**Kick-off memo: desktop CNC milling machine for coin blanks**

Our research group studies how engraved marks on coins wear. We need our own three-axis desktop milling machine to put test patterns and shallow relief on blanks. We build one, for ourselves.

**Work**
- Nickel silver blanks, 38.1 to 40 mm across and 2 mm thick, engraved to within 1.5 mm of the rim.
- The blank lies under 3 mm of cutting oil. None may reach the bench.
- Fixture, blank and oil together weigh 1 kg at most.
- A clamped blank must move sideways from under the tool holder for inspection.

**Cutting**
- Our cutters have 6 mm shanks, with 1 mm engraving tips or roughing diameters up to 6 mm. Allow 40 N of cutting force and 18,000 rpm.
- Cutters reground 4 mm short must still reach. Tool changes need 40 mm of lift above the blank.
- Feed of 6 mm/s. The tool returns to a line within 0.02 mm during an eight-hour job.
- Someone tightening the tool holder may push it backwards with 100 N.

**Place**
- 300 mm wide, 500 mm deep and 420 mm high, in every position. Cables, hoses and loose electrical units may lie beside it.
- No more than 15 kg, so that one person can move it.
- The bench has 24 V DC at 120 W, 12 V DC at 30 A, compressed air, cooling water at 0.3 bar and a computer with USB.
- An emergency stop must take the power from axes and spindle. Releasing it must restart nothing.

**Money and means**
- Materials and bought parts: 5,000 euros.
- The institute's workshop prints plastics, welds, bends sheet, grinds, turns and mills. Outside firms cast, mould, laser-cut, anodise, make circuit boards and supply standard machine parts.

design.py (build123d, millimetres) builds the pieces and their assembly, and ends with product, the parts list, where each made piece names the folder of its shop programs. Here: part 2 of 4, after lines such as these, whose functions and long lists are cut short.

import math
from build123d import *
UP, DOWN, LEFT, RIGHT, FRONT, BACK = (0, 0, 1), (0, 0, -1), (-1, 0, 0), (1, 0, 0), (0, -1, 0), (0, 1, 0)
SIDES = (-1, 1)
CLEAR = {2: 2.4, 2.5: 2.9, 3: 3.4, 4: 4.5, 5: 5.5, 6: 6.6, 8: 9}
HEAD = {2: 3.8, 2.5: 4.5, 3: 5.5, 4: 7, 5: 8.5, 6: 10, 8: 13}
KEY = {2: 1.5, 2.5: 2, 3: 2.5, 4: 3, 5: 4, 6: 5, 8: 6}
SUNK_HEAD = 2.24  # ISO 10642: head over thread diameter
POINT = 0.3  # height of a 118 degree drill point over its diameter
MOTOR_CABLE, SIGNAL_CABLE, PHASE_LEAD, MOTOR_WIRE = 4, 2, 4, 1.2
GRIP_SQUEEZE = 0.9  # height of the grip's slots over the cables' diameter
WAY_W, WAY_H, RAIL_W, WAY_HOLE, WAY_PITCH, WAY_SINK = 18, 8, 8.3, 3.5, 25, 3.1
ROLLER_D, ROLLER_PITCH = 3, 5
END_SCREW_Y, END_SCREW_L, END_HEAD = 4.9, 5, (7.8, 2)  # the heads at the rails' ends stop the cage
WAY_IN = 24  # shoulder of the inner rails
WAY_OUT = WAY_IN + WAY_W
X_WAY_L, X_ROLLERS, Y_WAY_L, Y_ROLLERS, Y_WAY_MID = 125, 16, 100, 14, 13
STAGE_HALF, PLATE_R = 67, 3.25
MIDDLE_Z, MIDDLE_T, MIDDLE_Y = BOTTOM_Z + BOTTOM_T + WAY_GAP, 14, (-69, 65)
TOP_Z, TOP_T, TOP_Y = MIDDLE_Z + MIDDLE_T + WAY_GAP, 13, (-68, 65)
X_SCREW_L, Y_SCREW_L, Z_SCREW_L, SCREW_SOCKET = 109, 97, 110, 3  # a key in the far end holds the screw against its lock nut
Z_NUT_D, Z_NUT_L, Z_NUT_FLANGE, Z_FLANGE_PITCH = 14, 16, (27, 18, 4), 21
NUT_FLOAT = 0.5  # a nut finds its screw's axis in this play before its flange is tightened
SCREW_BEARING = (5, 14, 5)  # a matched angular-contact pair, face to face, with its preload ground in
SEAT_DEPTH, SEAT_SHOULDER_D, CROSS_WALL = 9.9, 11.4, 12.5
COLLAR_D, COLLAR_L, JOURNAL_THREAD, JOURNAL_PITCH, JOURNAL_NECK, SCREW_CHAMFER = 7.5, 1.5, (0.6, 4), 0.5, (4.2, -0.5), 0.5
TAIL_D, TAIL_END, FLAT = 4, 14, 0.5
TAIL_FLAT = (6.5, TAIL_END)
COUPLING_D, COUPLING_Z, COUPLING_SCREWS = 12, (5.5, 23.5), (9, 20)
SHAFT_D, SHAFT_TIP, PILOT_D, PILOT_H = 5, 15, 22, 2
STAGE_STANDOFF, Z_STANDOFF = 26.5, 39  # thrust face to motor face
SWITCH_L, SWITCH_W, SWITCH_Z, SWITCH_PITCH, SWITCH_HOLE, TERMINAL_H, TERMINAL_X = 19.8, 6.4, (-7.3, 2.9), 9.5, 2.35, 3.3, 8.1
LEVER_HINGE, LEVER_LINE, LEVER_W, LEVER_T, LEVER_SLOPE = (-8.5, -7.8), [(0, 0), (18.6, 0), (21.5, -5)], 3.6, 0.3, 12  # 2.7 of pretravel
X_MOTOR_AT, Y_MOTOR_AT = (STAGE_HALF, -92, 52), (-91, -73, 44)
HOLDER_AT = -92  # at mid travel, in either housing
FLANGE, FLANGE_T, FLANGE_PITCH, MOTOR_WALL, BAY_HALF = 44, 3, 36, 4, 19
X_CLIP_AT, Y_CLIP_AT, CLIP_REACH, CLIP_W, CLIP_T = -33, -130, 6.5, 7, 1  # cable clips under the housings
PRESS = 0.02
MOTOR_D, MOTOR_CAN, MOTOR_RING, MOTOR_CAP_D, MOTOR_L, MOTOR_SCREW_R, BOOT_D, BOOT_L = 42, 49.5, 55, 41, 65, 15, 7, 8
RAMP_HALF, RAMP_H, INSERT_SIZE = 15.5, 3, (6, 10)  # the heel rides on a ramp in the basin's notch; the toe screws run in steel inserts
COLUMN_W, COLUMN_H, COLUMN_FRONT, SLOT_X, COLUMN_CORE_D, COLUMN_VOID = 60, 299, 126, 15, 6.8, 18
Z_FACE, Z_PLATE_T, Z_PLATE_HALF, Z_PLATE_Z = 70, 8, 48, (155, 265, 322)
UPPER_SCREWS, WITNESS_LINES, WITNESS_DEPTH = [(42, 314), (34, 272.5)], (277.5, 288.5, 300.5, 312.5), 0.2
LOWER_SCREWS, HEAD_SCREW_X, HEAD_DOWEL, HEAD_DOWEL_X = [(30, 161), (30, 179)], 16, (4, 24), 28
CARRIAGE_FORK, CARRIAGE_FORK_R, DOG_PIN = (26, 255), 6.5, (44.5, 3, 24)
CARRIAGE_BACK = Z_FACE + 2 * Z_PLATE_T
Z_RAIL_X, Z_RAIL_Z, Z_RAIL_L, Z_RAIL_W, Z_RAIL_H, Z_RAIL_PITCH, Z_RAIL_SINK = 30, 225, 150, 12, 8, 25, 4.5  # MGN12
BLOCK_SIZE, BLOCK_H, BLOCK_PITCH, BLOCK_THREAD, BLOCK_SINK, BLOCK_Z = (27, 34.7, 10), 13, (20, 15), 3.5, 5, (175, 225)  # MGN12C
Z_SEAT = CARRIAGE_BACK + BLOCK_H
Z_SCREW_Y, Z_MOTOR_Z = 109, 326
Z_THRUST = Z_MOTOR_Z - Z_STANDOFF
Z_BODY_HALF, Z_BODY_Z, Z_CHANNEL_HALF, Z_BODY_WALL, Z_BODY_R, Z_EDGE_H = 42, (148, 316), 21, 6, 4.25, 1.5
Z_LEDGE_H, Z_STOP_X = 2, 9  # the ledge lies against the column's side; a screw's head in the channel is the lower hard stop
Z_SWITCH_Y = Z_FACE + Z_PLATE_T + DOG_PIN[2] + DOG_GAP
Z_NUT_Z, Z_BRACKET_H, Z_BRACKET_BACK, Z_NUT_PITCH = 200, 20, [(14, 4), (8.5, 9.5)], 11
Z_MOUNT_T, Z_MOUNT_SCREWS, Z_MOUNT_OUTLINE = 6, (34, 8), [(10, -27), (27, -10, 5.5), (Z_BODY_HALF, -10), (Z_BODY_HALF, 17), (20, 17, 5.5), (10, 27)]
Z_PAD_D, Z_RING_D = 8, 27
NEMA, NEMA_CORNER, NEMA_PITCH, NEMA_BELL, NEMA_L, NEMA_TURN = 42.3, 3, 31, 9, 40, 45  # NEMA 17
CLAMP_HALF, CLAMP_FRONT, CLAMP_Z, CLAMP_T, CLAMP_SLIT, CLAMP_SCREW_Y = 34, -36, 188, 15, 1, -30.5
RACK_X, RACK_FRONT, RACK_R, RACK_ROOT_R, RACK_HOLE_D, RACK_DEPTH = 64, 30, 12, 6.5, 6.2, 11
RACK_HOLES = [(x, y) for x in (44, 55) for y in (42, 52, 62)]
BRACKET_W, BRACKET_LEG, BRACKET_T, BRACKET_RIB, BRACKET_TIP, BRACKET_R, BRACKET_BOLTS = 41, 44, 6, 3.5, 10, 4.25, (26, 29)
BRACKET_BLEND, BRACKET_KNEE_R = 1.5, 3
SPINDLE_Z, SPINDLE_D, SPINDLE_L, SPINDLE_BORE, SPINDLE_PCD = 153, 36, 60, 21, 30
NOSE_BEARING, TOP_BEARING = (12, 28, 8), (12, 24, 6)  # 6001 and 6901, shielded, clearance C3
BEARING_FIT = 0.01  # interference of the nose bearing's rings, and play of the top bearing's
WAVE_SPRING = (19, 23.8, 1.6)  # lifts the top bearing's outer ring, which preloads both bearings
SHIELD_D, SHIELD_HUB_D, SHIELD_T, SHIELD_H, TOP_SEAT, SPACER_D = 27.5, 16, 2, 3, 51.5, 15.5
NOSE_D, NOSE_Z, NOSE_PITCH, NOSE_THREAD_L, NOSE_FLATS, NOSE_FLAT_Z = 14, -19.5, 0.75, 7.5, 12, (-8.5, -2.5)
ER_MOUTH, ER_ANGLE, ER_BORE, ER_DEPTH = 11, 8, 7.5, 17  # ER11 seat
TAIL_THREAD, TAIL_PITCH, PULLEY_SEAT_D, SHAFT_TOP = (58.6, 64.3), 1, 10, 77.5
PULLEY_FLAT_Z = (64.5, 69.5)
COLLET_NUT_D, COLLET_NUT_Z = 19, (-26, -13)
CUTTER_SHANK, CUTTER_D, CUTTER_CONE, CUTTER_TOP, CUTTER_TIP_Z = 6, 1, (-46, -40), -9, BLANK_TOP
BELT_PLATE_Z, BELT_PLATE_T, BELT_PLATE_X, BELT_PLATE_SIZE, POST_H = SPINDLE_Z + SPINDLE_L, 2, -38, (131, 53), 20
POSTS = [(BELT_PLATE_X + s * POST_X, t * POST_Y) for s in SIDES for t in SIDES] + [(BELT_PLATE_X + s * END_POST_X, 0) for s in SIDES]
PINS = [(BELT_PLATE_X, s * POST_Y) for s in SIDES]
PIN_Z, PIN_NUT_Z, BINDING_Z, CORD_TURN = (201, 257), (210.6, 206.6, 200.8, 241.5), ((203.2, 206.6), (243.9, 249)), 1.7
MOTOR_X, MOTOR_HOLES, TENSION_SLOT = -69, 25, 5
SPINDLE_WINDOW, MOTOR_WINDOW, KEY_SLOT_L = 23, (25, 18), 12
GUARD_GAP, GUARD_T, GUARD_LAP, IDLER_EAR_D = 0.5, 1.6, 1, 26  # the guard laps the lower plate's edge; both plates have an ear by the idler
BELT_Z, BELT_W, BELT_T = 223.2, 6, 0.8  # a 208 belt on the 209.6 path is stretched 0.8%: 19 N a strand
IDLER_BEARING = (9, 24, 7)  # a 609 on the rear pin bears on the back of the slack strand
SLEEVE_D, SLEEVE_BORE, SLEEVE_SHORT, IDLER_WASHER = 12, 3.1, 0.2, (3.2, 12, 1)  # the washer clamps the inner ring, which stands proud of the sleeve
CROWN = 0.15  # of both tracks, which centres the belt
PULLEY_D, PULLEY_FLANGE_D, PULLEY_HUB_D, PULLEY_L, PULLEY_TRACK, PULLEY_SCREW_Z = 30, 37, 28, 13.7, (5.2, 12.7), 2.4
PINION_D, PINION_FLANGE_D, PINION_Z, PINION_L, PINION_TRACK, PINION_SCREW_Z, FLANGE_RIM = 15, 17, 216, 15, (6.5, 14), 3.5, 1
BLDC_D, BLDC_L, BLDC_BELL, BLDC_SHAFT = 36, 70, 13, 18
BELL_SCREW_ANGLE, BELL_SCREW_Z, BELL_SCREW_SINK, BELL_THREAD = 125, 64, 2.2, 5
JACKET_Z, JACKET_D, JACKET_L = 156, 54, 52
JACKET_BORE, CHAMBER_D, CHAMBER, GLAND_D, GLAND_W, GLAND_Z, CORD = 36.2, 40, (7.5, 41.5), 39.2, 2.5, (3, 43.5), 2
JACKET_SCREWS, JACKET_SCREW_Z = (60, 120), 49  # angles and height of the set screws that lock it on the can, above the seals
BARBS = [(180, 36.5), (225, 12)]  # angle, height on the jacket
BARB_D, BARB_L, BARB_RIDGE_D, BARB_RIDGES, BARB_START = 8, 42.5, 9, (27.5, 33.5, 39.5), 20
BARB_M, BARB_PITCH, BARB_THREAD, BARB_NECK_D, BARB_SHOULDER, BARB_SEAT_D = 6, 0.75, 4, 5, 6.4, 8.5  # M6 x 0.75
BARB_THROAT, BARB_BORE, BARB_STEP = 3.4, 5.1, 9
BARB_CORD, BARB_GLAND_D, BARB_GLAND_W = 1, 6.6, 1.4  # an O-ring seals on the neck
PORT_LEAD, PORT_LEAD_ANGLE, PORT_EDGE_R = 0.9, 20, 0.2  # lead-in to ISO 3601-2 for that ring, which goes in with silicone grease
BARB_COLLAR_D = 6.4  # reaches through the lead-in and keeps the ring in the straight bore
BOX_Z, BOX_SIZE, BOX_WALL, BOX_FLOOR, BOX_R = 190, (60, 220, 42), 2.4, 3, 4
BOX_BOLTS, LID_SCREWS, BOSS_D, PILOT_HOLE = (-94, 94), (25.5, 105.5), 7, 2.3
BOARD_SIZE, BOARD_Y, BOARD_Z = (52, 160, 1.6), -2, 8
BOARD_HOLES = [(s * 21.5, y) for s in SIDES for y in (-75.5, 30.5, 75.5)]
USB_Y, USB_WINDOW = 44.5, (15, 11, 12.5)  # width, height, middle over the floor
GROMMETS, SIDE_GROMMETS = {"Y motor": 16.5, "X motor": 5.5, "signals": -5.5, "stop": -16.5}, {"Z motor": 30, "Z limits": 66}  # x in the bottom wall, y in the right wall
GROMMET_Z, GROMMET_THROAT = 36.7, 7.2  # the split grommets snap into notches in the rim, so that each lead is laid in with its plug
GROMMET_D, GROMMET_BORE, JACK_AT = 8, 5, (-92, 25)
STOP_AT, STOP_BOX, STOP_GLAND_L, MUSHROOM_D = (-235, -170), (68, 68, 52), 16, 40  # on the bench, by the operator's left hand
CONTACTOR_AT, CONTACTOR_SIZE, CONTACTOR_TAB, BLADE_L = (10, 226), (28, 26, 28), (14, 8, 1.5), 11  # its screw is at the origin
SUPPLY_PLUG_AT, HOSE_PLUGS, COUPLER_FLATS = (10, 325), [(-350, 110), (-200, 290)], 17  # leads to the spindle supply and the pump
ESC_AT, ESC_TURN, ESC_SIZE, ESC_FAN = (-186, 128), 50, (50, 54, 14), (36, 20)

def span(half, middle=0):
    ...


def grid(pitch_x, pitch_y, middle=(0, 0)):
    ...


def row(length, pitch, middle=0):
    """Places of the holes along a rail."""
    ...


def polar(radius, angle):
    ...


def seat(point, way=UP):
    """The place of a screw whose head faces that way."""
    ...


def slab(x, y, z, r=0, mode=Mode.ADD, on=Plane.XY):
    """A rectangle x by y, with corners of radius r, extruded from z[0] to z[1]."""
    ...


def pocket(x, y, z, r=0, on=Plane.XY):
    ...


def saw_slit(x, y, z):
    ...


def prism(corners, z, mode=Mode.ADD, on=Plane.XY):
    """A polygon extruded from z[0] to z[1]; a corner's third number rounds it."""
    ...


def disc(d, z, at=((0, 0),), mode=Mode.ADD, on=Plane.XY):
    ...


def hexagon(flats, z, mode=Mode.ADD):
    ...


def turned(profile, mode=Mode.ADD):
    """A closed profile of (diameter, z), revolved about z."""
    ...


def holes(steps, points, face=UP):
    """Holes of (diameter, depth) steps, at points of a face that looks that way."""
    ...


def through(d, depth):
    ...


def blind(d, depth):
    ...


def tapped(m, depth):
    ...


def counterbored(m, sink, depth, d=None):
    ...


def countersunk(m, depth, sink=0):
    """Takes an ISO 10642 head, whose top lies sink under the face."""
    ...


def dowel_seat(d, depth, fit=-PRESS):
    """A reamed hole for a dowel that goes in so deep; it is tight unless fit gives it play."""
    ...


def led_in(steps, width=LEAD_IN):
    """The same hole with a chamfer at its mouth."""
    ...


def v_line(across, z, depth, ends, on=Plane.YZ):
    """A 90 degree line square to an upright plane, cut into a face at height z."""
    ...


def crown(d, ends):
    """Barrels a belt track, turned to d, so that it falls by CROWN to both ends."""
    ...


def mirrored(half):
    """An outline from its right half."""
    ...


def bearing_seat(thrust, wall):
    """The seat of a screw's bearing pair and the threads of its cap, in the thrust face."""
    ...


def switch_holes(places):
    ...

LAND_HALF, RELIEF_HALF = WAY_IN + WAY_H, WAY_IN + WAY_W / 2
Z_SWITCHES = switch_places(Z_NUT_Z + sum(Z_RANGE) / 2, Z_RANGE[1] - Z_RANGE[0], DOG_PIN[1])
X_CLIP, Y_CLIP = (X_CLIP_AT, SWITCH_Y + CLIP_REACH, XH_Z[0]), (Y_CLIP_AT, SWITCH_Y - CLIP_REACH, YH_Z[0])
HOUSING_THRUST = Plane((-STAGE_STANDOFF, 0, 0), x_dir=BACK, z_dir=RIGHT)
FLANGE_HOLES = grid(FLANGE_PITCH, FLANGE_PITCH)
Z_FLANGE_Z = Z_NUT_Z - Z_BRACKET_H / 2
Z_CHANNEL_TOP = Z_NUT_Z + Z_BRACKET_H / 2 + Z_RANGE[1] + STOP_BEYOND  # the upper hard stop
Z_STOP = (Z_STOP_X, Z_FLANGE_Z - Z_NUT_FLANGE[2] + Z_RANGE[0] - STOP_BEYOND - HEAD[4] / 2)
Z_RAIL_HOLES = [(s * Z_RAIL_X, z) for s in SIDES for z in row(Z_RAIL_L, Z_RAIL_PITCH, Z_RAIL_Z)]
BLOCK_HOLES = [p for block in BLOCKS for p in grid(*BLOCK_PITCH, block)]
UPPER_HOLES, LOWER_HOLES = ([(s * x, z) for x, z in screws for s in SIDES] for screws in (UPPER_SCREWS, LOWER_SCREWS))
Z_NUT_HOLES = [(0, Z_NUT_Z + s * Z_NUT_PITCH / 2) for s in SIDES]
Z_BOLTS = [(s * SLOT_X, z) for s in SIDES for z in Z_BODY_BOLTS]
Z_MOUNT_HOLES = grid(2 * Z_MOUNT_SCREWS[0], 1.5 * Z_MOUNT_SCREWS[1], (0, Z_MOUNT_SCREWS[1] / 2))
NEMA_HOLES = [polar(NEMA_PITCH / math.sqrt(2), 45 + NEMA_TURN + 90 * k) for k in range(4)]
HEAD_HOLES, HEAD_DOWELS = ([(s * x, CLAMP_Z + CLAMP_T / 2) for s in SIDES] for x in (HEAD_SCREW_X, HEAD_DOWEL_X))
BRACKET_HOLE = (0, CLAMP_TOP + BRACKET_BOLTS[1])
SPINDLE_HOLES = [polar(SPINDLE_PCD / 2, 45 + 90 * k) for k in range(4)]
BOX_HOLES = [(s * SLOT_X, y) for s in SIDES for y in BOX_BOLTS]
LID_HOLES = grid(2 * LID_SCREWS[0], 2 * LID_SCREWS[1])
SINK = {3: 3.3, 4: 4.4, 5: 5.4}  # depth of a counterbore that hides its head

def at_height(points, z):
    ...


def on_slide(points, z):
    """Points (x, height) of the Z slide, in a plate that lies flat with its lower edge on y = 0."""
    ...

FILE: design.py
def make_z_body():
    """Its origin is on the screw's axis, in the thrust face."""
    y0, y1 = Z_SEAT - Z_SCREW_Y, COLUMN_FRONT - Z_SCREW_Y
    z0, z1 = (z - Z_THRUST for z in Z_BODY_Z)
    depth = (Z_BODY_WALL - y1, -y0)
    with BuildPart() as part:
        slab(span(Z_BODY_HALF), (y0, y1), (z0, z1))
        slab((-Z_BODY_HALF, -Z_RAIL_X - Z_RAIL_W / 2), (y0 - Z_EDGE_H, y1), (z0, z1))  # reference edge of the left rail
        slab((-Z_BODY_HALF, -COLUMN_W / 2), (y1, y1 + Z_LEDGE_H), (z0, z1))
        for ends in ((Z_BODY_Z[0] - 2 * Z_BODY_R, Z_CHANNEL_TOP), (Z_THRUST, Z_MOTOR_Z)):
            pocket(span(Z_CHANNEL_HALF), [z - Z_THRUST for z in ends], depth, Z_BODY_R, Plane.XZ)
        bearing_seat(Plane.XY, Z_THRUST - Z_CHANNEL_TOP)
        holes(through(4, Z_BODY_WALL), [(Z_STOP[0], y1, Z_STOP[1] - Z_THRUST)], BACK)
        holes(tapped(3, 6), [(x, y0, z - Z_THRUST) for x, z in Z_RAIL_HOLES], FRONT)
        holes(through(CLEAR[6], Z_BODY_WALL), [(x, y1, z - Z_THRUST) for x, z in Z_BOLTS], BACK)
        holes(tapped(4, 10), at_height(Z_MOUNT_HOLES, z1))
        holes(tapped(2, 5), [(Z_BODY_HALF, Z_SWITCH_Y - Z_SCREW_Y, z - Z_THRUST) for z in switch_holes(Z_SWITCHES)], RIGHT)
    return part.part


def make_z_motor_plate():
    top = Z_MOTOR_Z - Z_BODY_Z[1]
    with BuildPart() as part:
        prism(mirrored(Z_MOUNT_OUTLINE), (0, Z_MOUNT_T))
        disc(Z_RING_D, (0, top))
        disc(Z_PAD_D, (0, top), NEMA_HOLES)
        holes(led_in(through(PILOT_D + PRESS, top)), [(0, 0, top)])
        holes(counterbored(3, SINK[3], top), at_height(NEMA_HOLES, 0), DOWN)
        holes(countersunk(4, Z_MOUNT_T), at_height(Z_MOUNT_HOLES, Z_MOUNT_T))
    return part.part


def make_nut_bracket():
    foot, half = CARRIAGE_BACK - Z_SCREW_Y, Z_BRACKET_H / 2
    side = [(Z_BRACKET_BACK[0][0], foot), *Z_BRACKET_BACK]
    with BuildPart() as part:
        prism(mirrored(side), span(half))
        holes(led_in(through(Z_NUT_D + NUT_FLOAT, Z_BRACKET_H), 0.3), [(0, 0, -half)], DOWN)
        holes(tapped(3, 7), [(s * Z_FLANGE_PITCH / 2, 0, -half) for s in SIDES], DOWN)
        holes(tapped(4, 10), [(x, foot, z - Z_NUT_Z) for x, z in Z_NUT_HOLES], FRONT)
    return part.part


def make_z_carriage():
    t, height, fork = Z_PLATE_T, Z_PLATE_Z[2] - Z_PLATE_Z[0], CARRIAGE_FORK[1] - Z_PLATE_Z[0]
    with BuildPart() as part:
        slab(span(Z_PLATE_HALF), (0, height), (0, t))
        pocket(span(CARRIAGE_FORK[0]), (fork, height + 20), (0, t), CARRIAGE_FORK_R)
        holes(counterbored(3, BLOCK_SINK, t), on_slide(BLOCK_HOLES, t))
        holes(counterbored(4, SINK[4], t), on_slide(Z_NUT_HOLES, t))
        holes(through(4, t), on_slide(UPPER_HOLES + LOWER_HOLES, t))
        holes(through(8, t), on_slide([BRACKET_HOLE], t))
        holes(through(DOG_PIN[1] - PRESS, t), on_slide([(DOG_PIN[0], Z_NUT_Z)], t))
        holes(through(HEAD_DOWEL[0] + PRESS, t), on_slide(HEAD_DOWELS, t))
    return part.part


def make_lower_z_plate():
    t = Z_PLATE_T
    with BuildPart() as part:
        slab(span(Z_PLATE_HALF), (0, Z_PLATE_Z[1] - Z_PLATE_Z[0]), (0, t))
        holes(counterbored(4, SINK[4], t), on_slide(LOWER_HOLES, t))
        holes(counterbored(5, SINK[5], t), on_slide(HEAD_HOLES, 0), DOWN)
        holes(through(CLEAR[8], t), on_slide([BRACKET_HOLE], t))
        holes(through(HEAD_DOWEL[0] + PRESS, t), on_slide(HEAD_DOWELS, t))
    return part.part


def make_upper_z_plate():
    t, foot = Z_PLATE_T, Z_PLATE_Z[1]
    with BuildPart() as part:
        slab(span(Z_PLATE_HALF), (0, Z_PLATE_Z[2] - foot), (0, t))
        chamfer(part.edges().group_by(Axis.Z)[-1], 0.8)
        for z in WITNESS_LINES:
            v_line(z - foot, t, WITNESS_DEPTH, span(Z_PLATE_HALF))
        holes(counterbored(4, SINK[4], t), [(x, z - foot, t) for x, z in UPPER_HOLES])
    return part.part


# ---------------------------------------------------------------- head

def bracket_blends():
    sides = edges().group_by(Axis.X)
    fillet(sides[0] + sides[-1], BRACKET_BLEND)


def make_head_bracket():
    """Its origin is in the corner between the clamp and the lower Z plate."""
    leg, t, inner = BRACKET_LEG, BRACKET_T, BRACKET_W / 2 - BRACKET_RIB
    with BuildPart() as part:
        prism([(0, 0), (0, leg), (-BRACKET_TIP, leg, BRACKET_KNEE_R), (-leg, t), (-leg, 0)], span(BRACKET_W / 2), on=Plane.YZ)
        bracket_blends()
        pocket(span(inner), (t, leg - BRACKET_RIB), (t, leg), BRACKET_R, Plane.XZ)
        holes(through(CLEAR[8], t), [(0, -BRACKET_BOLTS[0], 0)], DOWN)
        holes(through(CLEAR[8], t), [(0, 0, BRACKET_BOLTS[1])], BACK)
    return part.part


def make_spindle_clamp():
    half, t, jaw = CLAMP_HALF, CLAMP_T, CLAMP_HALF - CLAMP_SLIT / 2
    with BuildPart() as part:
        prism([(-half, CLAMP_FRONT), (half, CLAMP_FRONT), (half, RACK_FRONT, RACK_ROOT_R), (RACK_X, RACK_FRONT, RACK_R), (RACK_X, Z_FACE, RACK_R / 2), (-half, Z_FACE)], (0, t))
        holes(led_in(through(SPINDLE_D + PRESS, t)), [(0, 0, t)])
        saw_slit(span(CLAMP_SLIT / 2), (CLAMP_FRONT, 0), (0, t))
        holes(through(CLEAR[6], jaw), [(-half, CLAMP_SCREW_Y, t / 2)], LEFT)
        holes(tapped(6, 18), [(CLAMP_SLIT / 2, CLAMP_SCREW_Y, t / 2)], LEFT)
        holes(led_in(blind(RACK_HOLE_D, RACK_DEPTH), 0.6), at_height(RACK_HOLES, t))
        holes(through(8, t), [(0, Z_FACE - BRACKET_BOLTS[0], t)])
        holes(tapped(5, 15), [(x, Z_FACE, z - CLAMP_Z) for x, z in HEAD_HOLES], BACK)
        holes(dowel_seat(HEAD_DOWEL[0], HEAD_DOWEL[1] - 2 * Z_PLATE_T), [(x, Z_FACE, z - CLAMP_Z) for x, z in HEAD_DOWELS], BACK)
    return part.part


NOSE_SEAT, SPRING_SEAT = SHIELD_H + NOSE_BEARING[2], TOP_SEAT - WAVE_SPRING[2]
HOUSING_OUTSIDE = [(SPINDLE_D - 1, 0), (SPINDLE_D, 0.5), (SPINDLE_D, SPINDLE_L - 0.5), (SPINDLE_D - 1, SPINDLE_L)]
NOSE_SEAT_D, TOP_SEAT_D, NOSE_JOURNAL_D, TOP_JOURNAL_D = NOSE_BEARING[1] - BEARING_FIT, TOP_BEARING[1] + BEARING_FIT, NOSE_BEARING[0] + BEARING_FIT, TOP_BEARING[0] - BEARING_FIT
HOUSING_INSIDE = [(TOP_BEARING[1] + 0.6, SPINDLE_L), (TOP_SEAT_D, SPINDLE_L - 0.3), (TOP_SEAT_D, SPRING_SEAT), (SPINDLE_BORE, SPRING_SEAT), (SPINDLE_BORE, NOSE_SEAT),
                  (NOSE_SEAT_D, NOSE_SEAT), (NOSE_SEAT_D, 0.5), (NOSE_BEARING[1] + 1, 0)]
ER_CONE_END = NOSE_Z + (ER_MOUTH - ER_BORE) / 2 / math.tan(math.radians(ER_ANGLE))
NOSE_RELIEF = (NOSE_Z + NOSE_THREAD_L, NOSE_Z + NOSE_THREAD_L + 1.5)
TAIL_RELIEF = (TAIL_THREAD[0] - 1.85, TAIL_THREAD[0])
SHAFT_OUTSIDE = [(NOSE_D - 1, NOSE_Z), (NOSE_D, NOSE_Z + 0.5), (NOSE_D, NOSE_RELIEF[0]), (12.9, NOSE_RELIEF[0]), (12.9, NOSE_RELIEF[1]), (NOSE_D, NOSE_RELIEF[1]), (NOSE_D, 0),
                 (NOSE_JOURNAL_D, 0), (NOSE_JOURNAL_D, NOSE_SEAT), (TOP_JOURNAL_D, NOSE_SEAT + 1), (TOP_JOURNAL_D, TAIL_RELIEF[0]), (10.6, TAIL_RELIEF[0]), (10.6, TAIL_RELIEF[1]), (TOP_BEARING[0], TAIL_RELIEF[1]),
                 (TOP_BEARING[0], TAIL_THREAD[1] - 0.4), (TOP_BEARING[0] - 0.8, TAIL_THREAD[1]), (PULLEY_SEAT_D - PRESS, TAIL_THREAD[1]), (PULLEY_SEAT_D - PRESS, SHAFT_TOP - 0.5), (PULLEY_SEAT_D - 1, SHAFT_TOP)]
SHAFT_INSIDE = [(0, NOSE_Z + ER_DEPTH + POINT * ER_BORE), (ER_BORE, NOSE_Z + ER_DEPTH), (ER_BORE, ER_CONE_END), (ER_MOUTH, NOSE_Z)]
SLIP_BORE = NOSE_BEARING[0] + 0.03
SHIELD_PROFILE = [(SLIP_BORE, 0), (SHIELD_D, 0), (SHIELD_D, SHIELD_T), (SHIELD_HUB_D, SHIELD_T), (SHIELD_HUB_D, SHIELD_H), (SLIP_BORE, SHIELD_H)]
SPACER_L = TOP_SEAT - NOSE_SEAT
PULLEY_OUTSIDE = [(PULLEY_HUB_D, 0), (PULLEY_HUB_D, PULLEY_TRACK[0] - FLANGE_RIM), (PULLEY_FLANGE_D, PULLEY_TRACK[0] - FLANGE_RIM), (PULLEY_FLANGE_D, PULLEY_TRACK[0]),
                  (PULLEY_D, PULLEY_TRACK[0]), (PULLEY_D, PULLEY_TRACK[1]), (PULLEY_FLANGE_D, PULLEY_TRACK[1]), (PULLEY_FLANGE_D, PULLEY_L)]
IDLER_SEAT = BELT_Z + (BELT_W - IDLER_BEARING[2]) / 2 - BELT_PLATE_Z - BELT_PLATE_T
IDLER_TOP = IDLER_SEAT + IDLER_BEARING[2]
SLEEVE_L, SLEEVE_JOURNAL_D = IDLER_TOP - SLEEVE_SHORT, IDLER_BEARING[0] - PRESS
SLEEVE_OUTSIDE = [(SLEEVE_JOURNAL_D - 0.6, SLEEVE_L), (SLEEVE_JOURNAL_D, SLEEVE_L - 0.3), (SLEEVE_JOURNAL_D, IDLER_SEAT), (SLEEVE_D, IDLER_SEAT), (SLEEVE_D, 0)]
PINION_HUB_D = PINION_D - 2 * CROWN
PINION_OUTSIDE = [(PINION_HUB_D - 0.6, 0), (PINION_HUB_D, 0.3), (PINION_HUB_D, PINION_TRACK[0]), (PINION_D, PINION_TRACK[0] + 1), (PINION_D, PINION_TRACK[1]), (PINION_FLANGE_D, PINION_TRACK[1]),
                  (PINION_FLANGE_D, PINION_L)]
GLANDS = [(z, z + GLAND_W) for z in GLAND_Z]
JACKET_PROFILE = [(JACKET_BORE + 1, 0), (JACKET_D - 0.6, 0), (JACKET_D, 0.3), (JACKET_D, JACKET_L - 0.3), (JACKET_D - 0.6, JACKET_L), (JACKET_BORE + 1, JACKET_L), (JACKET_BORE, JACKET_L - 1), (JACKET_BORE, 1)]
PORT_SEAT, PORT_MOUTH_D = BARB_START + BARB_SHOULDER, BARB_GLAND_D + 2 * PORT_LEAD * math.tan(math.radians(PORT_LEAD_ANGLE))
BARB_COLLAR = BARB_SHOULDER - PORT_LEAD
BARB_OUTSIDE = [(BARB_NECK_D, 0), (BARB_M, 0.5), (BARB_M, BARB_THREAD), (BARB_NECK_D, BARB_THREAD), (BARB_NECK_D, BARB_COLLAR),
                (BARB_COLLAR_D, BARB_COLLAR), (BARB_COLLAR_D, BARB_SHOULDER), (BARB_D, BARB_SHOULDER),
                *[p for z in BARB_RIDGES for p in ((BARB_D, z - 1.5), (BARB_RIDGE_D, z), (BARB_D, z + 2.5))], (BARB_D - 0.6, BARB_L)]


def make_spindle_housing():
    with BuildPart() as part:
        turned(HOUSING_OUTSIDE + HOUSING_INSIDE)
        holes(tapped(3, 7), at_height(SPINDLE_HOLES, SPINDLE_L))
    return part.part


def make_spindle_shaft():
    with BuildPart() as part:
        turned(SHAFT_OUTSIDE + [(0, SHAFT_TOP)] + SHAFT_INSIDE)
        for s in SIDES:
            pocket(span(NOSE_D), span(1, s * (NOSE_FLATS / 2 + 1)), NOSE_FLAT_Z)
            pocket(span(NOSE_D), span(1, s * (PULLEY_SEAT_D / 2 - FLAT + 1)), PULLEY_FLAT_Z)
    return part.part


def make_nose_shield():
    with BuildPart() as part:
        turned(SHIELD_PROFILE)
    return part.part

def make_bearing_spacer():
    with BuildPart() as part:
        disc(SPACER_D, (0, SPACER_L))
        holes(through(SLIP_BORE, SPACER_L), [(0, 0, SPACER_L)])
    return part.part


def set_screw_pair(d, z):
    """Two opposite M3 threads in a hub of diameter d, which keep it in balance."""
    for s, face in zip(SIDES, (FRONT, BACK)):
        holes(through(3, d / 2), [(0, s * d / 2, z)], face)


def make_spindle_pulley():
    with BuildPart() as part:
        turned(PULLEY_OUTSIDE + [(PULLEY_SEAT_D, PULLEY_L), (PULLEY_SEAT_D, 0)])
        crown(PULLEY_D, PULLEY_TRACK)
        set_screw_pair(PULLEY_HUB_D, PULLEY_SCREW_Z)
    return part.part


def make_motor_pulley():
    with BuildPart() as part:
        turned([(0, 0), *PINION_OUTSIDE, (0, PINION_L)])
        crown(PINION_D, PINION_TRACK)
        holes(through(SHAFT_D + PRESS, PINION_L), [(0, 0, PINION_L)])
        set_screw_pair(PINION_HUB_D, PINION_SCREW_Z)
    return part.part


def make_idler_sleeve():
    with BuildPart() as part:
        turned([(SLEEVE_BORE, SLEEVE_L), *SLEEVE_OUTSIDE, (SLEEVE_BORE, 0)])
    return part.part


def belt_plate_outline(grow=0):
    """The belt plates' edge with its ear by the idler, or a line that far outside it."""
    with BuildSketch() as outline:
        with Locations((BELT_PLATE_X, 0)):
            SlotOverall(*[size + 2 * grow for size in BELT_PLATE_SIZE])
        with Locations(PINS[1]):
            Circle(IDLER_EAR_D / 2 + grow)
        fillet(outline.vertices().sort_by_distance((*PINS[1], 0))[:2], PLATE_R)
    return outline.sketch


def belt_plate_blank():
    extrude(belt_plate_outline(), amount=BELT_PLATE_T, dir=UP)
    disc(SPINDLE_WINDOW, (0, BELT_PLATE_T), mode=Mode.SUBTRACT)
    holes(through(CLEAR[3], BELT_PLATE_T), at_height(POSTS, BELT_PLATE_T))


def make_lower_belt_plate():
    with BuildPart() as part:
        belt_plate_blank()
        with BuildSketch():  # the motor slides in these to tension the belt
            with Locations(*[(MOTOR_X, s * MOTOR_HOLES / 2) for s in SIDES]):
                SlotCenterToCenter(TENSION_SLOT, CLEAR[3])
            with Locations((MOTOR_X, 0)):
                SlotCenterToCenter(TENSION_SLOT, 8)
        extrude(amount=BELT_PLATE_T, mode=Mode.SUBTRACT)
        holes(through(CLEAR[3], BELT_PLATE_T), at_height(SPINDLE_HOLES, BELT_PLATE_T))
        holes(through(3, BELT_PLATE_T), at_height(PINS, BELT_PLATE_T))
    return part.part


def make_upper_belt_plate():
    with BuildPart() as part:
        belt_plate_blank()
        with BuildSketch():  # a key reaches the motor's screws through the narrow slots
            with Locations(*[(MOTOR_X, s * MOTOR_HOLES / 2) for s in SIDES]):
                SlotOverall(KEY_SLOT_L, CLEAR[3])
            with Locations((MOTOR_X, 0)):
                SlotOverall(*MOTOR_WINDOW)
        extrude(amount=BELT_PLATE_T, mode=Mode.SUBTRACT)
        holes(through(CLEAR[3], BELT_PLATE_T), at_height(PINS, BELT_PLATE_T))
    return part.part


def make_belt_guard():
    """A hood over both belt plates; its origin is at the skirt's lower edge."""
    skirt = GUARD_LAP + POST_H + BELT_PLATE_T
    with BuildPart() as part:
        extrude(belt_plate_outline(GUARD_GAP + GUARD_T), amount=skirt + GUARD_T, dir=UP)
        extrude(belt_plate_outline(GUARD_GAP), amount=skirt, dir=UP, mode=Mode.SUBTRACT)
        holes(through(CLEAR[3], GUARD_T), at_height(POSTS + PINS, skirt + GUARD_T))
        with BuildSketch(Plane.XY.offset(skirt)):  # for the key to the motor's screws
            with Locations(*[(MOTOR_X, s * MOTOR_HOLES / 2) for s in SIDES]):
                SlotOverall(KEY_SLOT_L, CLEAR[3])
        extrude(amount=GUARD_T, mode=Mode.SUBTRACT)
    return part.part


def port_lead_ins():
    """A cone with both edges rounded, from each barb's seat into its seal bore."""
    cone, floor = [(PORT_MOUTH_D / 2, 0), (BARB_GLAND_D / 2, -PORT_LEAD)], -PORT_LEAD - BARB_GLAND_W
    with BuildSketch(Plane.XZ) as half:
        Polygon((0, PORT_LEAD), (BARB_SEAT_D / 2, 0), *cone, (BARB_GLAND_D / 2, floor), (0, floor), align=None)
        fillet([half.vertices().sort_by_distance((*corner, 0))[0] for corner in cone], PORT_EDGE_R)
    lead_in = revolve(half.sketch, Axis.Z, mode=Mode.PRIVATE)
    with Locations(*[seat((*polar(PORT_SEAT, angle), z), (*polar(1, angle), 0)) for angle, z in BARBS]):
        add(lead_in, mode=Mode.SUBTRACT)


def make_water_jacket():
    sink = JACKET_D / 2 - PORT_SEAT
    floor = sink + PORT_LEAD + BARB_GLAND_W
    port = [(BARB_SEAT_D, 0), (BARB_SEAT_D, sink), (BARB_GLAND_D, sink), (BARB_GLAND_D, floor), (BARB_M, floor), (BARB_M, (JACKET_D - CHAMBER_D) / 2 + 0.3)]
    with BuildPart() as part:
        turned(JACKET_PROFILE)
        disc(CHAMBER_D, CHAMBER, mode=Mode.SUBTRACT)
        for gland in GLANDS:
            disc(GLAND_D, gland, mode=Mode.SUBTRACT)
        for angle, z in BARBS:
            holes(port, [(*polar(JACKET_D / 2, angle), z)], (*polar(1, angle), 0))
        port_lead_ins()
        for angle in JACKET_SCREWS:
            holes(through(3, (JACKET_D - BLDC_D) / 2), [(*polar(JACKET_D / 2, angle), JACKET_SCREW_Z)], (*polar(1, angle), 0))
    return part.part


def make_hose_barb():
    with BuildPart() as part:
        turned([(BARB_THROAT, 0), *BARB_OUTSIDE, (BARB_BORE, BARB_L), (BARB_BORE, BARB_STEP), (BARB_THROAT, BARB_STEP - POINT * (BARB_BORE - BARB_THROAT))])
    return part.part


# ---------------------------------------------------------------- controls

def make_control_box():
    (w, length, h), wall = BOX_SIZE, BOX_WALL
    standoffs = [(x, y + BOARD_Y) for x, y in BOARD_HOLES]
    (y0, y1), (z0, z1) = span(USB_WINDOW[0] / 2, BOARD_Y + USB_Y), span(USB_WINDOW[1] / 2, USB_WINDOW[2])
    with BuildPart() as part:
        slab(span(w / 2), span(length / 2), (0, h), BOX_R)
        pocket(span(w / 2 - wall), span(length / 2 - wall), (BOX_FLOOR, h), BOX_R - wall)
        for x, y in LID_HOLES:
            slab(span(BOSS_D / 2, x), span(BOSS_D / 2, y), (0, h), BOX_R - 1)
        disc(BOSS_D, (0, BOARD_Z), standoffs)
        holes(through(PILOT_HOLE, 10), at_height(LID_HOLES, h))
        holes(through(PILOT_HOLE, BOARD_Z - 1), at_height(standoffs, BOARD_Z))
        holes(through(CLEAR[6], BOX_FLOOR), at_height(BOX_HOLES, BOX_FLOOR))
        holes(through(GROMMET_D, wall), [(x, -length / 2, GROMMET_Z) for x in GROMMETS.values()], FRONT)
        holes(through(GROMMET_D, wall), [(-w / 2, y, GROMMET_Z) for y in SIDE_GROMMETS.values()], LEFT)
        for x in GROMMETS.values():
            pocket(span(GROMMET_THROAT / 2, x), (-length / 2, wall - length / 2), (GROMMET_Z, h))
        for y in SIDE_GROMMETS.values():
            pocket((-w / 2, wall - w / 2), span(GROMMET_THROAT / 2, y), (GROMMET_Z, h))
        holes(through(8.3, wall), [(w / 2, *JACK_AT)], RIGHT)
        prism([(y0, z0), (y1, z0), (y1, z1), ((y0 + y1) / 2, z1 + USB_WINDOW[0] / 2), (y0, z1)], (w / 2 - wall, w / 2), Mode.SUBTRACT, Plane.YZ)  # gabled, to print without support
    return part.part


def make_control_lid():
    w, length, _ = BOX_SIZE
    with BuildPart() as part:
        slab(span(w / 2), span(length / 2), (0, BOX_WALL), BOX_R)
        holes(through(CLEAR[3], BOX_WALL), at_height(LID_HOLES, BOX_WALL))
        with BuildSketch():  # vents below and above the drivers
            with Locations((0, -30), (0, 40)), GridLocations(0, 7, 1, 6):
                SlotOverall(40, 3)
        extrude(amount=BOX_WALL, mode=Mode.SUBTRACT)
    return part.part


def make_control_board():
    w, length, t = BOARD_SIZE
    with BuildPart() as part:
        slab(span(w / 2), span(length / 2), (0, t))
        holes(through(3.2, t), at_height(BOARD_HOLES, t))
    return part.part


# ---------------------------------------------------------------- bought parts

def shank(m, length):
    return [(m, 0.12 * m - length), (0.77 * m, -length), (0, -length)]


def cap_screw(m, length):
    with BuildPart() as part:
        turned([(0, m), (0.9 * HEAD[m], m), (HEAD[m], 0.9 * m), (HEAD[m], 0), (m, 0), *shank(m, length)])
        hexagon(KEY[m], (0.45 * m, m), Mode.SUBTRACT)
    return part.part


def sunk_screw(m, length):
    with BuildPart() as part:
        turned([(0, 0), (SUNK_HEAD * m, 0), (m, (1 - SUNK_HEAD) * m / 2), *shank(m, length)])
        hexagon(0.62 * m, (-0.44 * m, 0), Mode.SUBTRACT)
    return part.part


def button_screw(m, length):
    d, h = {3: 5.7, 4: 7.6, 6: 10.5, 8: 14}[m], 0.55 * m
    with BuildPart() as part:
        turned([(0, h), (0.4 * d, h), (0.75 * d, 0.7 * h), (0.91 * d, 0.4 * h), (d, 0.15 * h), (d, 0), (m, 0), *shank(m, length)])
        hexagon(0.62 * m, (0.4 * h, h), Mode.SUBTRACT)
    return part.part


def pan_screw(m, length):
    d, h = {2: 4, 2.9: 5.5, 3: 5.6}[m], 0.8 * m
    with BuildPart() as part:
        turned([(0, h), (0.58 * d, h), (d, 0.45 * h), (d, 0), (m, 0), *shank(m, length)])
        pocket(span(0.25 * d), span(0.06 * d), (0.4 * h, h))
        pocket(span(0.06 * d), span(0.25 * d), (0.4 * h, h))
    return part.part


def set_screw(m, length):
    with BuildPart() as part:
        turned([(0, 0), (m, 0), *shank(m, length)])
        hexagon(m / 2, (-0.39 * length, 0), Mode.SUBTRACT)
    return part.part


def hex_nut(m, flats, h):
    with BuildPart() as part:
        hexagon(flats, (0, h))
        turned([(m, 0), (flats, 0), (1.16 * flats, 0.062 * flats), (1.16 * flats, h - 0.062 * flats), (flats, h), (m, h)], Mode.INTERSECT)
    return part.part


def dome_nut():
    with BuildPart() as part:
        hexagon(5.5, (0, 2.4))
        disc(5.2, (0, 3.4))
        with Locations((0, 0, 3.4)):
            Sphere(2.6)
        holes(through(3, 3.6), [(0, 0, 0)], DOWN)
    return part.part


def ring(bore, d, h):
    with BuildPart() as part:
        turned([(bore, 0), (d, 0), (d, h), (bore, h)])
    return part.part


def rod(d, z):
    with BuildPart() as part:
        disc(d, z)
    return part.part


def dowel(d, length):
    with BuildPart() as part:
        turned([(0, 0), (0.8 * d, 0), (d, 0.1 * d), (d, length - 0.1 * d), (0.8 * d, length), (0, length)])
    return part.part


def threaded_insert():
    d, length = INSERT_SIZE
    with BuildPart() as part:
        turned([(4, 0), (d, 0), (d, 0.6 - length), (d - 1.2, -length), (4, -length)])
        pocket(span(d), span(0.4), (-0.8, 0))
    return part.part


def bearing_rings(bore, d, width):
    wall = 0.32 * (d - bore)
    with BuildPart() as inner:
        turned([(bore, 0.2), (bore + 0.4, 0), (bore + wall, 0), (bore + wall, width), (bore + 0.4, width), (bore, width - 0.2)])
    with BuildPart() as outer:
        turned([(d - 0.4, 0), (d, 0.2), (d, width - 0.2), (d - 0.4, width), (d - wall, width), (d - wall, width - 0.3), (bore + wall + 0.1, width - 0.3), (bore + wall + 0.1, 0.3),
                (d - wall, 0.3), (d - wall, 0)])
    return inner.part, outer.part


def o_ring(bore, cord):
    with BuildPart() as part:
        Torus((bore + cord) / 2, cord / 2)
    return part.part


def way_rail(length, hole):
    """Along x, with its back on y = 0 and the groove toward +y; counterbored from the top."""
    root, mid = WAY_W / 2 - ROLLER_D / math.sqrt(2), WAY_H / 2
    mouth = RAIL_W - root
    with BuildPart() as part:
        prism([(0, 0), (RAIL_W, 0), (RAIL_W, mid - mouth), (root, mid), (RAIL_W, mid + mouth), (RAIL_W, WAY_H), (0, WAY_H)], span(length / 2), on=Plane.YZ)
        holes(counterbored(3, WAY_SINK, WAY_H, hole), [(x, WAY_HOLE, WAY_H) for x in row(length, WAY_PITCH)])
        for s, face in zip(SIDES, (LEFT, RIGHT)):
            holes(through(3, END_SCREW_L + 1), [(s * length / 2, END_SCREW_Y, mid)], face)
    return part.part


def end_screw():
    d, h = END_HEAD
    with BuildPart() as part:
        turned([(0, h), (d - 0.6, h), (d, h - 0.3), (d, 0), (3, 0), *shank(3, END_SCREW_L)])
        pocket(span(0.4), span(d), (h / 2, h))
    return part.part


def roller_cage(count):
    with BuildPart() as part:
        slab(span(count * ROLLER_PITCH / 2), span(0.3), span(3.3))
        for k, x in enumerate(row(count * ROLLER_PITCH, ROLLER_PITCH)):
            with Locations((x, 0, 0)):
                Cylinder(ROLLER_D / 2 - 0.01, ROLLER_D - 0.2, rotation=(45 if k % 2 else -45, 0, 0))
    return part.part


def z_rail():
    """Along y, standing on z = 0."""
    w, h = Z_RAIL_W / 2, Z_RAIL_H
    side = [(w, 0), (w, 4.5), (w - 1, 5.5), (w, 6.5), (w, h)]
    with BuildPart() as part:
        prism(mirrored(side), span(Z_RAIL_L / 2), on=Plane.XZ)
        holes(counterbored(3, Z_RAIL_SINK, h), [(0, y, h) for y in row(Z_RAIL_L, Z_RAIL_PITCH)])
    return part.part


def z_block():
    w, (width, length, h) = Z_RAIL_W / 2 + 0.05, BLOCK_SIZE
    side = [(w, 0), (w, 4.55), (w - 0.95, 5.5), (w, 6.45), (w, Z_RAIL_H + 0.3)]
    with BuildPart() as part:
        slab(span(width / 2), span(length / 2), (BLOCK_H - h, BLOCK_H))
        prism(mirrored(side), span(length / 2), Mode.SUBTRACT, Plane.XZ)
        holes(through(3, BLOCK_THREAD), at_height(grid(*BLOCK_PITCH), BLOCK_H))
    return part.part


def slot_nut():
    """Lies under the lips of a slot that opens toward +z at z = 0."""
    side = [(3.9, -0.5), (3.9, -2.2), (7.5, -2.2), (7.5, -4.6), (5, -7.2)]
    with BuildPart() as part:
        prism(mirrored(side), span(8), on=Plane.XZ)
        holes(through(6, 8), [(0, 0, 0)])
    return part.part


def ball_screw(d, length):
    journal, (start, end) = SCREW_BEARING[0], JOURNAL_THREAD
    with BuildPart() as part:
        turned([(0, TAIL_END), (TAIL_D - 0.6, TAIL_END), (TAIL_D, TAIL_END - 0.3), (TAIL_D, end + 0.5), (journal, end), (journal, start), (JOURNAL_NECK[0], start), JOURNAL_NECK, (journal, JOURNAL_NECK[1]),
                (journal, -SEAT_DEPTH), (COLLAR_D, -SEAT_DEPTH), (COLLAR_D, -SEAT_DEPTH - COLLAR_L), (d, -SEAT_DEPTH - COLLAR_L), (d, SCREW_CHAMFER - length), (d - 2 * SCREW_CHAMFER, -length), (0, -length)])
        pocket(span(TAIL_D), (-TAIL_D, FLAT - TAIL_D / 2), TAIL_FLAT)
        hexagon(SCREW_SOCKET, (-length, SCREW_SOCKET - length), Mode.SUBTRACT)
    return part.part


def ball_nut(screw, d, length, flange, pitch):
    """Its origin is in the face of the flange that bears the load."""
    (flange_d, flats, t), bore = flange, screw + 0.1
    with BuildPart() as part:
        turned([(bore, -t), (flange_d, -t), (flange_d, 0), (d, 0), (d, length - t), (bore, length - t)])
        slab(span(flange_d), span(flats / 2), (-t, length), mode=Mode.INTERSECT)
        holes(through(CLEAR[3], t), [(s * pitch / 2, 0, 0) for s in SIDES])
    return part.part


def coupling():
    (z0, z1), mid = COUPLING_Z, sum(COUPLING_Z) / 2
    with BuildPart() as part:
        turned([(TAIL_D + PRESS, z0), (COUPLING_D, z0), (COUPLING_D, z1), (SHAFT_D + PRESS, z1), (SHAFT_D + PRESS, mid), (TAIL_D + PRESS, mid)])
        for k in range(4):  # the beam's cuts
            pocket(span(COUPLING_D), span(5, 2 if k % 2 else -2), span(0.2, mid + 1.4 * (k - 1.5)))
        holes(through(3, COUPLING_D / 2), [(0, -COUPLING_D / 2, z) for z in COUPLING_SCREWS], FRONT)
    return part.part


def rotor(shaft_out, drum_d, drum_z, end):
    """A motor's shaft, with its flat toward -y, and the drum that the case hides."""
    with BuildPart() as part:
        disc(SHAFT_D, (-shaft_out, end))
        disc(drum_d, drum_z)
        pocket(span(SHAFT_D), (-SHAFT_D, FLAT - SHAFT_D / 2), (-shaft_out, -PILOT_H - 1))
    return part.part


def rotor_room(drum_d, drum_z, end):
    disc(SHAFT_D + 0.06, (-PILOT_H, end + 0.3), mode=Mode.SUBTRACT)
    disc(drum_d + 0.6, (drum_z[0] - 0.1, drum_z[1] + 0.1), mode=Mode.SUBTRACT)


STAGE_DRUM, NEMA_DRUM, BLDC_DRUM = (22, (10, 42), 52), (22, (10, 30), 37), (16, (8, 54), 66)


def stage_motor_flange():
    with BuildPart() as part:
        slab(span(FLANGE / 2), span(FLANGE / 2), (0, FLANGE_T))
        disc(PILOT_D, (-PILOT_H, 0))
        rotor_room(*STAGE_DRUM)
        holes(through(CLEAR[3], FLANGE_T), at_height(FLANGE_HOLES, FLANGE_T))
    return part.part


def stage_motor_can():
    with BuildPart() as part:
        disc(MOTOR_D, (FLANGE_T, MOTOR_CAN))
        rotor_room(*STAGE_DRUM)
    return part.part


def stage_motor_cap():
    with BuildPart() as part:
        turned([(0, MOTOR_CAN), (MOTOR_D, MOTOR_CAN), (MOTOR_D, MOTOR_RING - 0.4), (MOTOR_CAP_D - 1, MOTOR_RING), (MOTOR_CAP_D, MOTOR_RING + 0.4), (MOTOR_CAP_D, MOTOR_L - 0.4), (MOTOR_CAP_D - 0.8, MOTOR_L), (0, MOTOR_L)])
        disc(BOOT_D, (-MOTOR_CAP_D / 2 - BOOT_L, 0), [(0, (MOTOR_RING + MOTOR_L) / 2)], on=Plane.YZ)
        rotor_room(*STAGE_DRUM)
        holes(through(4.5, 6), [(0, 0, MOTOR_L)])
        holes([(5, 0), (2.5, 1.25), (2.5, 8)], [(0, s * MOTOR_SCREW_R, MOTOR_L) for s in SIDES])
    return part.part


def slotted_screw():
    with BuildPart() as part:
        turned([(0, 0), (5, 0), (2.5, -1.25), *shank(2.5, 7)])
        pocket(span(3), span(0.3), (-0.6, 0))
    return part.part


def nema_section(z, corner):
    half = NEMA / 2
    prism([p for c, s in ((1, 0), (0, 1), (-1, 0), (0, -1)) for p in [(c * x - s * y, s * x + c * y) for x, y in ((half, half - corner), (half - corner, half))]], z)


def z_motor_bell():
    with BuildPart() as part:
        nema_section((0, NEMA_BELL), NEMA_CORNER)
        disc(PILOT_D, (-PILOT_H, 0))
        rotor_room(*NEMA_DRUM)
        holes(through(3, 5), at_height(grid(NEMA_PITCH, NEMA_PITCH), 0), DOWN)
    return part.part


def z_motor_stack():
    with BuildPart() as part:
        nema_section((NEMA_BELL, NEMA_L - NEMA_BELL), 2 * NEMA_CORNER)
        rotor_room(*NEMA_DRUM)
    return part.part


def z_motor_end():
    with BuildPart() as part:
        nema_section((NEMA_L - NEMA_BELL, NEMA_L), NEMA_CORNER)
        rotor_room(*NEMA_DRUM)
    return part.part


def spindle_motor():
    with BuildPart() as part:
        turned([(0, 0), (BLDC_D - 1, 0), (BLDC_D, 0.5), (BLDC_D, BLDC_L - BLDC_BELL), (0, BLDC_L - BLDC_BELL)])
        rotor_room(*BLDC_DRUM)
        holes(through(3, 6), [(0, s * MOTOR_HOLES / 2, 0) for s in SIDES], DOWN)
    return part.part


def spindle_motor_bell():
    with BuildPart() as part:
        turned([(0, BLDC_L - BLDC_BELL), (BLDC_D - 0.6, BLDC_L - BLDC_BELL), (BLDC_D - 0.6, BLDC_L - 1), (BLDC_D - 2.6, BLDC_L), (0, BLDC_L)])
        rotor_room(*BLDC_DRUM)
        holes([(4.5, 0), (4.5, BELL_SCREW_SINK), (2, BELL_SCREW_SINK), (2, BELL_SCREW_SINK + BELL_THREAD)], [(*polar(BLDC_D / 2, BELL_SCREW_ANGLE), BELL_SCREW_Z)], (*polar(1, BELL_SCREW_ANGLE), 0))
    return part.part


def limit_switch():
    with BuildPart() as part:
        slab(span(SWITCH_L / 2), span(SWITCH_W / 2), SWITCH_Z)
        for x in (-TERMINAL_X, 0, TERMINAL_X):
            slab(span(0.3, x), span(1.5), (SWITCH_Z[1], SWITCH_Z[1] + TERMINAL_H))
        for s in SIDES:  # the lever's bearings
            slab(span(1.3, LEVER_HINGE[0]), span(0.65, s * (SWITCH_W / 2 - 0.65)), (LEVER_HINGE[1] - 0.9, SWITCH_Z[0]))
        disc(0.86, span(SWITCH_W / 2), [LEVER_HINGE], Mode.SUBTRACT, Plane.XZ)
        holes(through(SWITCH_HOLE, SWITCH_W), [(s * SWITCH_PITCH / 2, SWITCH_W / 2, 0) for s in SIDES], BACK)
    return part.part


def switch_lever():
    """Its origin is in its hinge."""
    (c, s), half = polar(1, -LEVER_SLOPE), LEVER_T / 2
    side = [(u, v + half) for u, v in LEVER_LINE] + [(u, v - half) for u, v in reversed(LEVER_LINE)]
    with BuildPart() as part:
        prism([(c * u - s * v, s * u + c * v) for u, v in side], span(LEVER_W / 2), on=Plane.XZ)
        disc(0.8, span(SWITCH_W / 2), on=Plane.XZ)
    return part.part


def collet():
    z, taper = COLLET_NUT_Z[0] + 0.2, 2 * math.tan(math.radians(ER_ANGLE))
    head, end, bore = z + 4.5, z + 18, CUTTER_SHANK - 2 * PRESS
    with BuildPart() as part:
        turned([(bore, z), (8.5, z), (11.3, z + 2.4), (11.3, z + 2.8), (9.5, z + 2.8), (9.5, head), (ER_MOUTH - taper * (head - NOSE_Z), head), (ER_MOUTH - taper * (end - NOSE_Z), end), (bore, end)])
        pocket(span(0.15), span(6), (z, end - 3))
        pocket(span(6), span(0.15), (z + 3, end))
    return part.part


def collet_nut():
    (z0, z1), d = COLLET_NUT_Z, COLLET_NUT_D
    with BuildPart() as part:
        turned([(8.5, z0), (d - 3, z0), (d - 2, z0 + 0.6), (d, z0 + 6), (d, z1 - 1.5), (d - 2.5, z1), (NOSE_D, z1), (NOSE_D, z0 + 5.5), (12, z0 + 5.5), (12, z0 + 3.2), (8.5, z0 + 0.2)])
        for s in SIDES:
            pocket(span(1, s * (d / 2)), span(d), (z1 - 3.5, z1))
    return part.part


def cutter():
    tip = CUTTER_TIP_Z - SPINDLE_Z
    with BuildPart() as part:
        turned([(0, tip), (CUTTER_D, tip + 0.4), (CUTTER_D, CUTTER_CONE[0]), (CUTTER_SHANK, CUTTER_CONE[1]), (CUTTER_SHANK, CUTTER_TOP), (0, CUTTER_TOP)])
        pocket(span(1), (0, 1), (tip, tip + 3))
    return part.part


def belt_loop(grow):
    """The line round both pulleys and past the idler, that far out from the belt's inside; the idler's radius counts as negative."""
    wheels = [(Vector(0, 0), PULLEY_D / 2 + grow), (Vector(PINS[1]), grow - BELT_T - IDLER_BEARING[1] / 2), (Vector(MOTOR_X, 0), PINION_D / 2 + grow)]
    strands = []
    for (a, r_a), (b, r_b) in zip(wheels, wheels[1:] + wheels[:1]):
        outward = (b - a).normalized().rotate(Axis.Z, -math.degrees(math.acos((r_a - r_b) / (b - a).length)))
        strands.append((a + outward * r_a, b + outward * r_b))
    with BuildSketch() as loop:
        with BuildLine():
            for (start, end), (following, _) in zip(strands, strands[1:] + strands[:1]):
                Line(start, end)
                TangentArc(end, following, tangent=end - start)
        make_face()
    return loop.sketch


def flat_belt():
    with BuildPart() as part:
        extrude(belt_loop(BELT_T), amount=BELT_W, dir=UP)
        extrude(belt_loop(0), amount=BELT_W, dir=UP, mode=Mode.SUBTRACT)
    return part.part


def spacer_post():
    with BuildPart() as part:
        hexagon(5.5, (0, POST_H))
        disc(3, (-6, 0))
        holes(through(3, 7), [(0, 0, POST_H)])
    return part.part


def binding(length):
    with BuildPart() as part:
        with BuildSketch(Plane.XZ):
            with BuildLine():
                for z in row(length, CORD_TURN, length / 2):
                    ThreePointArc((2.4, z - CORD_TURN / 2), (3.1, z), (2.4, z + CORD_TURN / 2))
                Polyline((2.4, length), (1.5, length), (1.5, 0), (2.4, 0))
            make_face()
        revolve(axis=Axis.Z)
    return part.part


def cable_tie(bore):
    with BuildPart() as part:
        disc(bore + 2, span(1.25))
        slab(span(2.2), (-bore / 2 - 3.6, 0), span(2))
        disc(bore, span(2), mode=Mode.SUBTRACT)
    return part.part


def cable_clip():
    """Its screw is at the origin; the cable lies along x."""
    loop = SIGNAL_CABLE / 2 + CLIP_T
    with BuildPart() as part:
        slab(span(CLIP_W / 2), (-CLIP_W / 2, CLIP_REACH), (0, CLIP_T))
        disc(2 * loop, span(CLIP_W / 2), [(CLIP_REACH, loop)], on=Plane.YZ)
        disc(GRIP_SQUEEZE * SIGNAL_CABLE, span(CLIP_W / 2), [(CLIP_REACH, loop)], Mode.SUBTRACT, Plane.YZ)
        holes(through(3.2, CLIP_T), [(0, 0, CLIP_T)])
    return part.part


def grommet():
    flange = GROMMET_D + 2.4
    with BuildPart() as part:
        turned([(GROMMET_BORE, 1.5), (flange - 1, 1.5), (flange, 0), (GROMMET_D, 0), (GROMMET_D, -BOX_WALL), (flange, -BOX_WALL), (flange - 1, -BOX_WALL - 1.5), (GROMMET_BORE, -BOX_WALL - 1.5)])
    return part.part


def power_jack():
    with BuildPart() as part:
        turned([(5.6, 2), (10, 2), (10, 0), (8, 0), (8, -8), (6.5, -8), (6.5, -13), (0, -13), (0, -7), (5.6, -7)])
    return part.part


def stop_box():
    w, length, h = STOP_BOX
    with BuildPart() as part:
        slab(span(w / 2), span(length / 2), (0, h), 7)
        fillet(part.edges().group_by(Axis.Z)[-1], 3)
        disc(15, (-length / 2 - STOP_GLAND_L, 0), [(0, h / 4)], on=Plane.XZ)
        holes(through(MOTOR_CABLE, STOP_GLAND_L), [(0, length / 2 + STOP_GLAND_L, h / 4)], BACK)
    return part.part


def stop_button():
    d = MUSHROOM_D
    with BuildPart() as part:
        turned([(0, 32), (d / 2, 31.5), (d - 3, 28), (d, 24), (d, 19), (d / 2, 16), (d / 2, 9), (29, 8), (29, 0), (0, 0)])
    return part.part


def contactor():
    """It lies on its side, with the blades toward +y: the contact's pair below, the coil's above."""
    (w, length, h), (tab_w, tab_l, tab_t) = CONTACTOR_SIZE, CONTACTOR_TAB
    with BuildPart() as part:
        slab(span(tab_w / 2), span(tab_l), (0, tab_t), 3)
        slab(span(w / 2), (tab_l - 2, tab_l + length), (0, h), 1.5)
        for z, blade in ((h / 3, 9.5), (3 * h / 4, 6.3)):
            for s in SIDES:
                slab(span(0.6, s * w / 4), (tab_l + length, tab_l + length + BLADE_L), span(blade / 2, z))
        holes(through(CLEAR[4], tab_t), [(0, 0, tab_t)])
    return part.part


def speed_controller():
    (w, length, h), (fan, fan_h) = ESC_SIZE, ESC_FAN
    with BuildPart() as part:
        slab(span(w / 2), span(length / 2), (0, h), 3)
        slab(span(fan / 2), span(fan / 2), (h, h + fan_h), 3)
        for x in row(fan - 6, 5):
            pocket(span(1, x), span(fan), (h + 2, h + fan_h / 2))
        turned([(14, h + fan_h), (fan - 4, h + fan_h), (fan - 4, h + fan_h - 5), (14, h + fan_h - 5)], Mode.SUBTRACT)
    return part.part


def supply_plug():
    with BuildPart() as part:
        prism([(-11, 0), (11, 0), (11, 9), (-8, 9), (-11, 6)], (-4, 12), on=Plane.XZ)  # the bevel keys it
        prism([(-10, 1), (10, 1), (10, 8), (-7.5, 8), (-10, 5.5)], (-12, -4), on=Plane.XZ)
    return part.part


def hose_coupling():
    with BuildPart() as part:
        hexagon(COUPLER_FLATS, span(6))
        turned([(6, -18), (14, -18), (14, 6), (9, 6), (9, 18), (6, 18)])
        holes(through(6, 12), [(0, 0, 6)])
    return part.part


# ---------------------------------------------------------------- assembly

X_HOUSING = Location(X_MOTOR_AT)
Y_HOUSING = Plane(Y_MOTOR_AT, x_dir=FRONT, z_dir=UP).location
THRUSTS = [X_HOUSING * HOUSING_THRUST.location, Y_HOUSING * HOUSING_THRUST.location, Location((0, Z_SCREW_Y, Z_THRUST))]
STAGE_MOTORS = [place * Pos(0, 0, STAGE_STANDOFF) for place in THRUSTS[:2]]
Z_MOTOR = Location((0, Z_SCREW_Y, Z_MOTOR_Z))
HOLDERS = [housing * Pos(HOLDER_AT, 0, 0) for housing in (X_HOUSING, Y_HOUSING)]
NUTS = [*[place * Plane.YZ.location for place in HOLDERS], Pos(0, Z_SCREW_Y, Z_FLANGE_Z)]
CLIPS = [X_HOUSING * Pos(*X_CLIP) * Rot(180, 0, 0), Y_HOUSING * Pos(*Y_CLIP) * Rot(0, 180, 0)]
X_WAYS = [Pos(0, 0, TOP_Z) * Rot(0, 0, turn) for turn in (0, 180)]
Y_WAYS = [Pos(0, Y_WAY_MID, MIDDLE_Z) * Rot(0, 0, turn) for turn in (-90, 90)]

INNER, CAGE, OUTER = Pos(0, WAY_IN, 0), Pos(0, RELIEF_HALF, WAY_H / 2), Pos(0, WAY_OUT, WAY_H) * Rot(180, 0, 0)
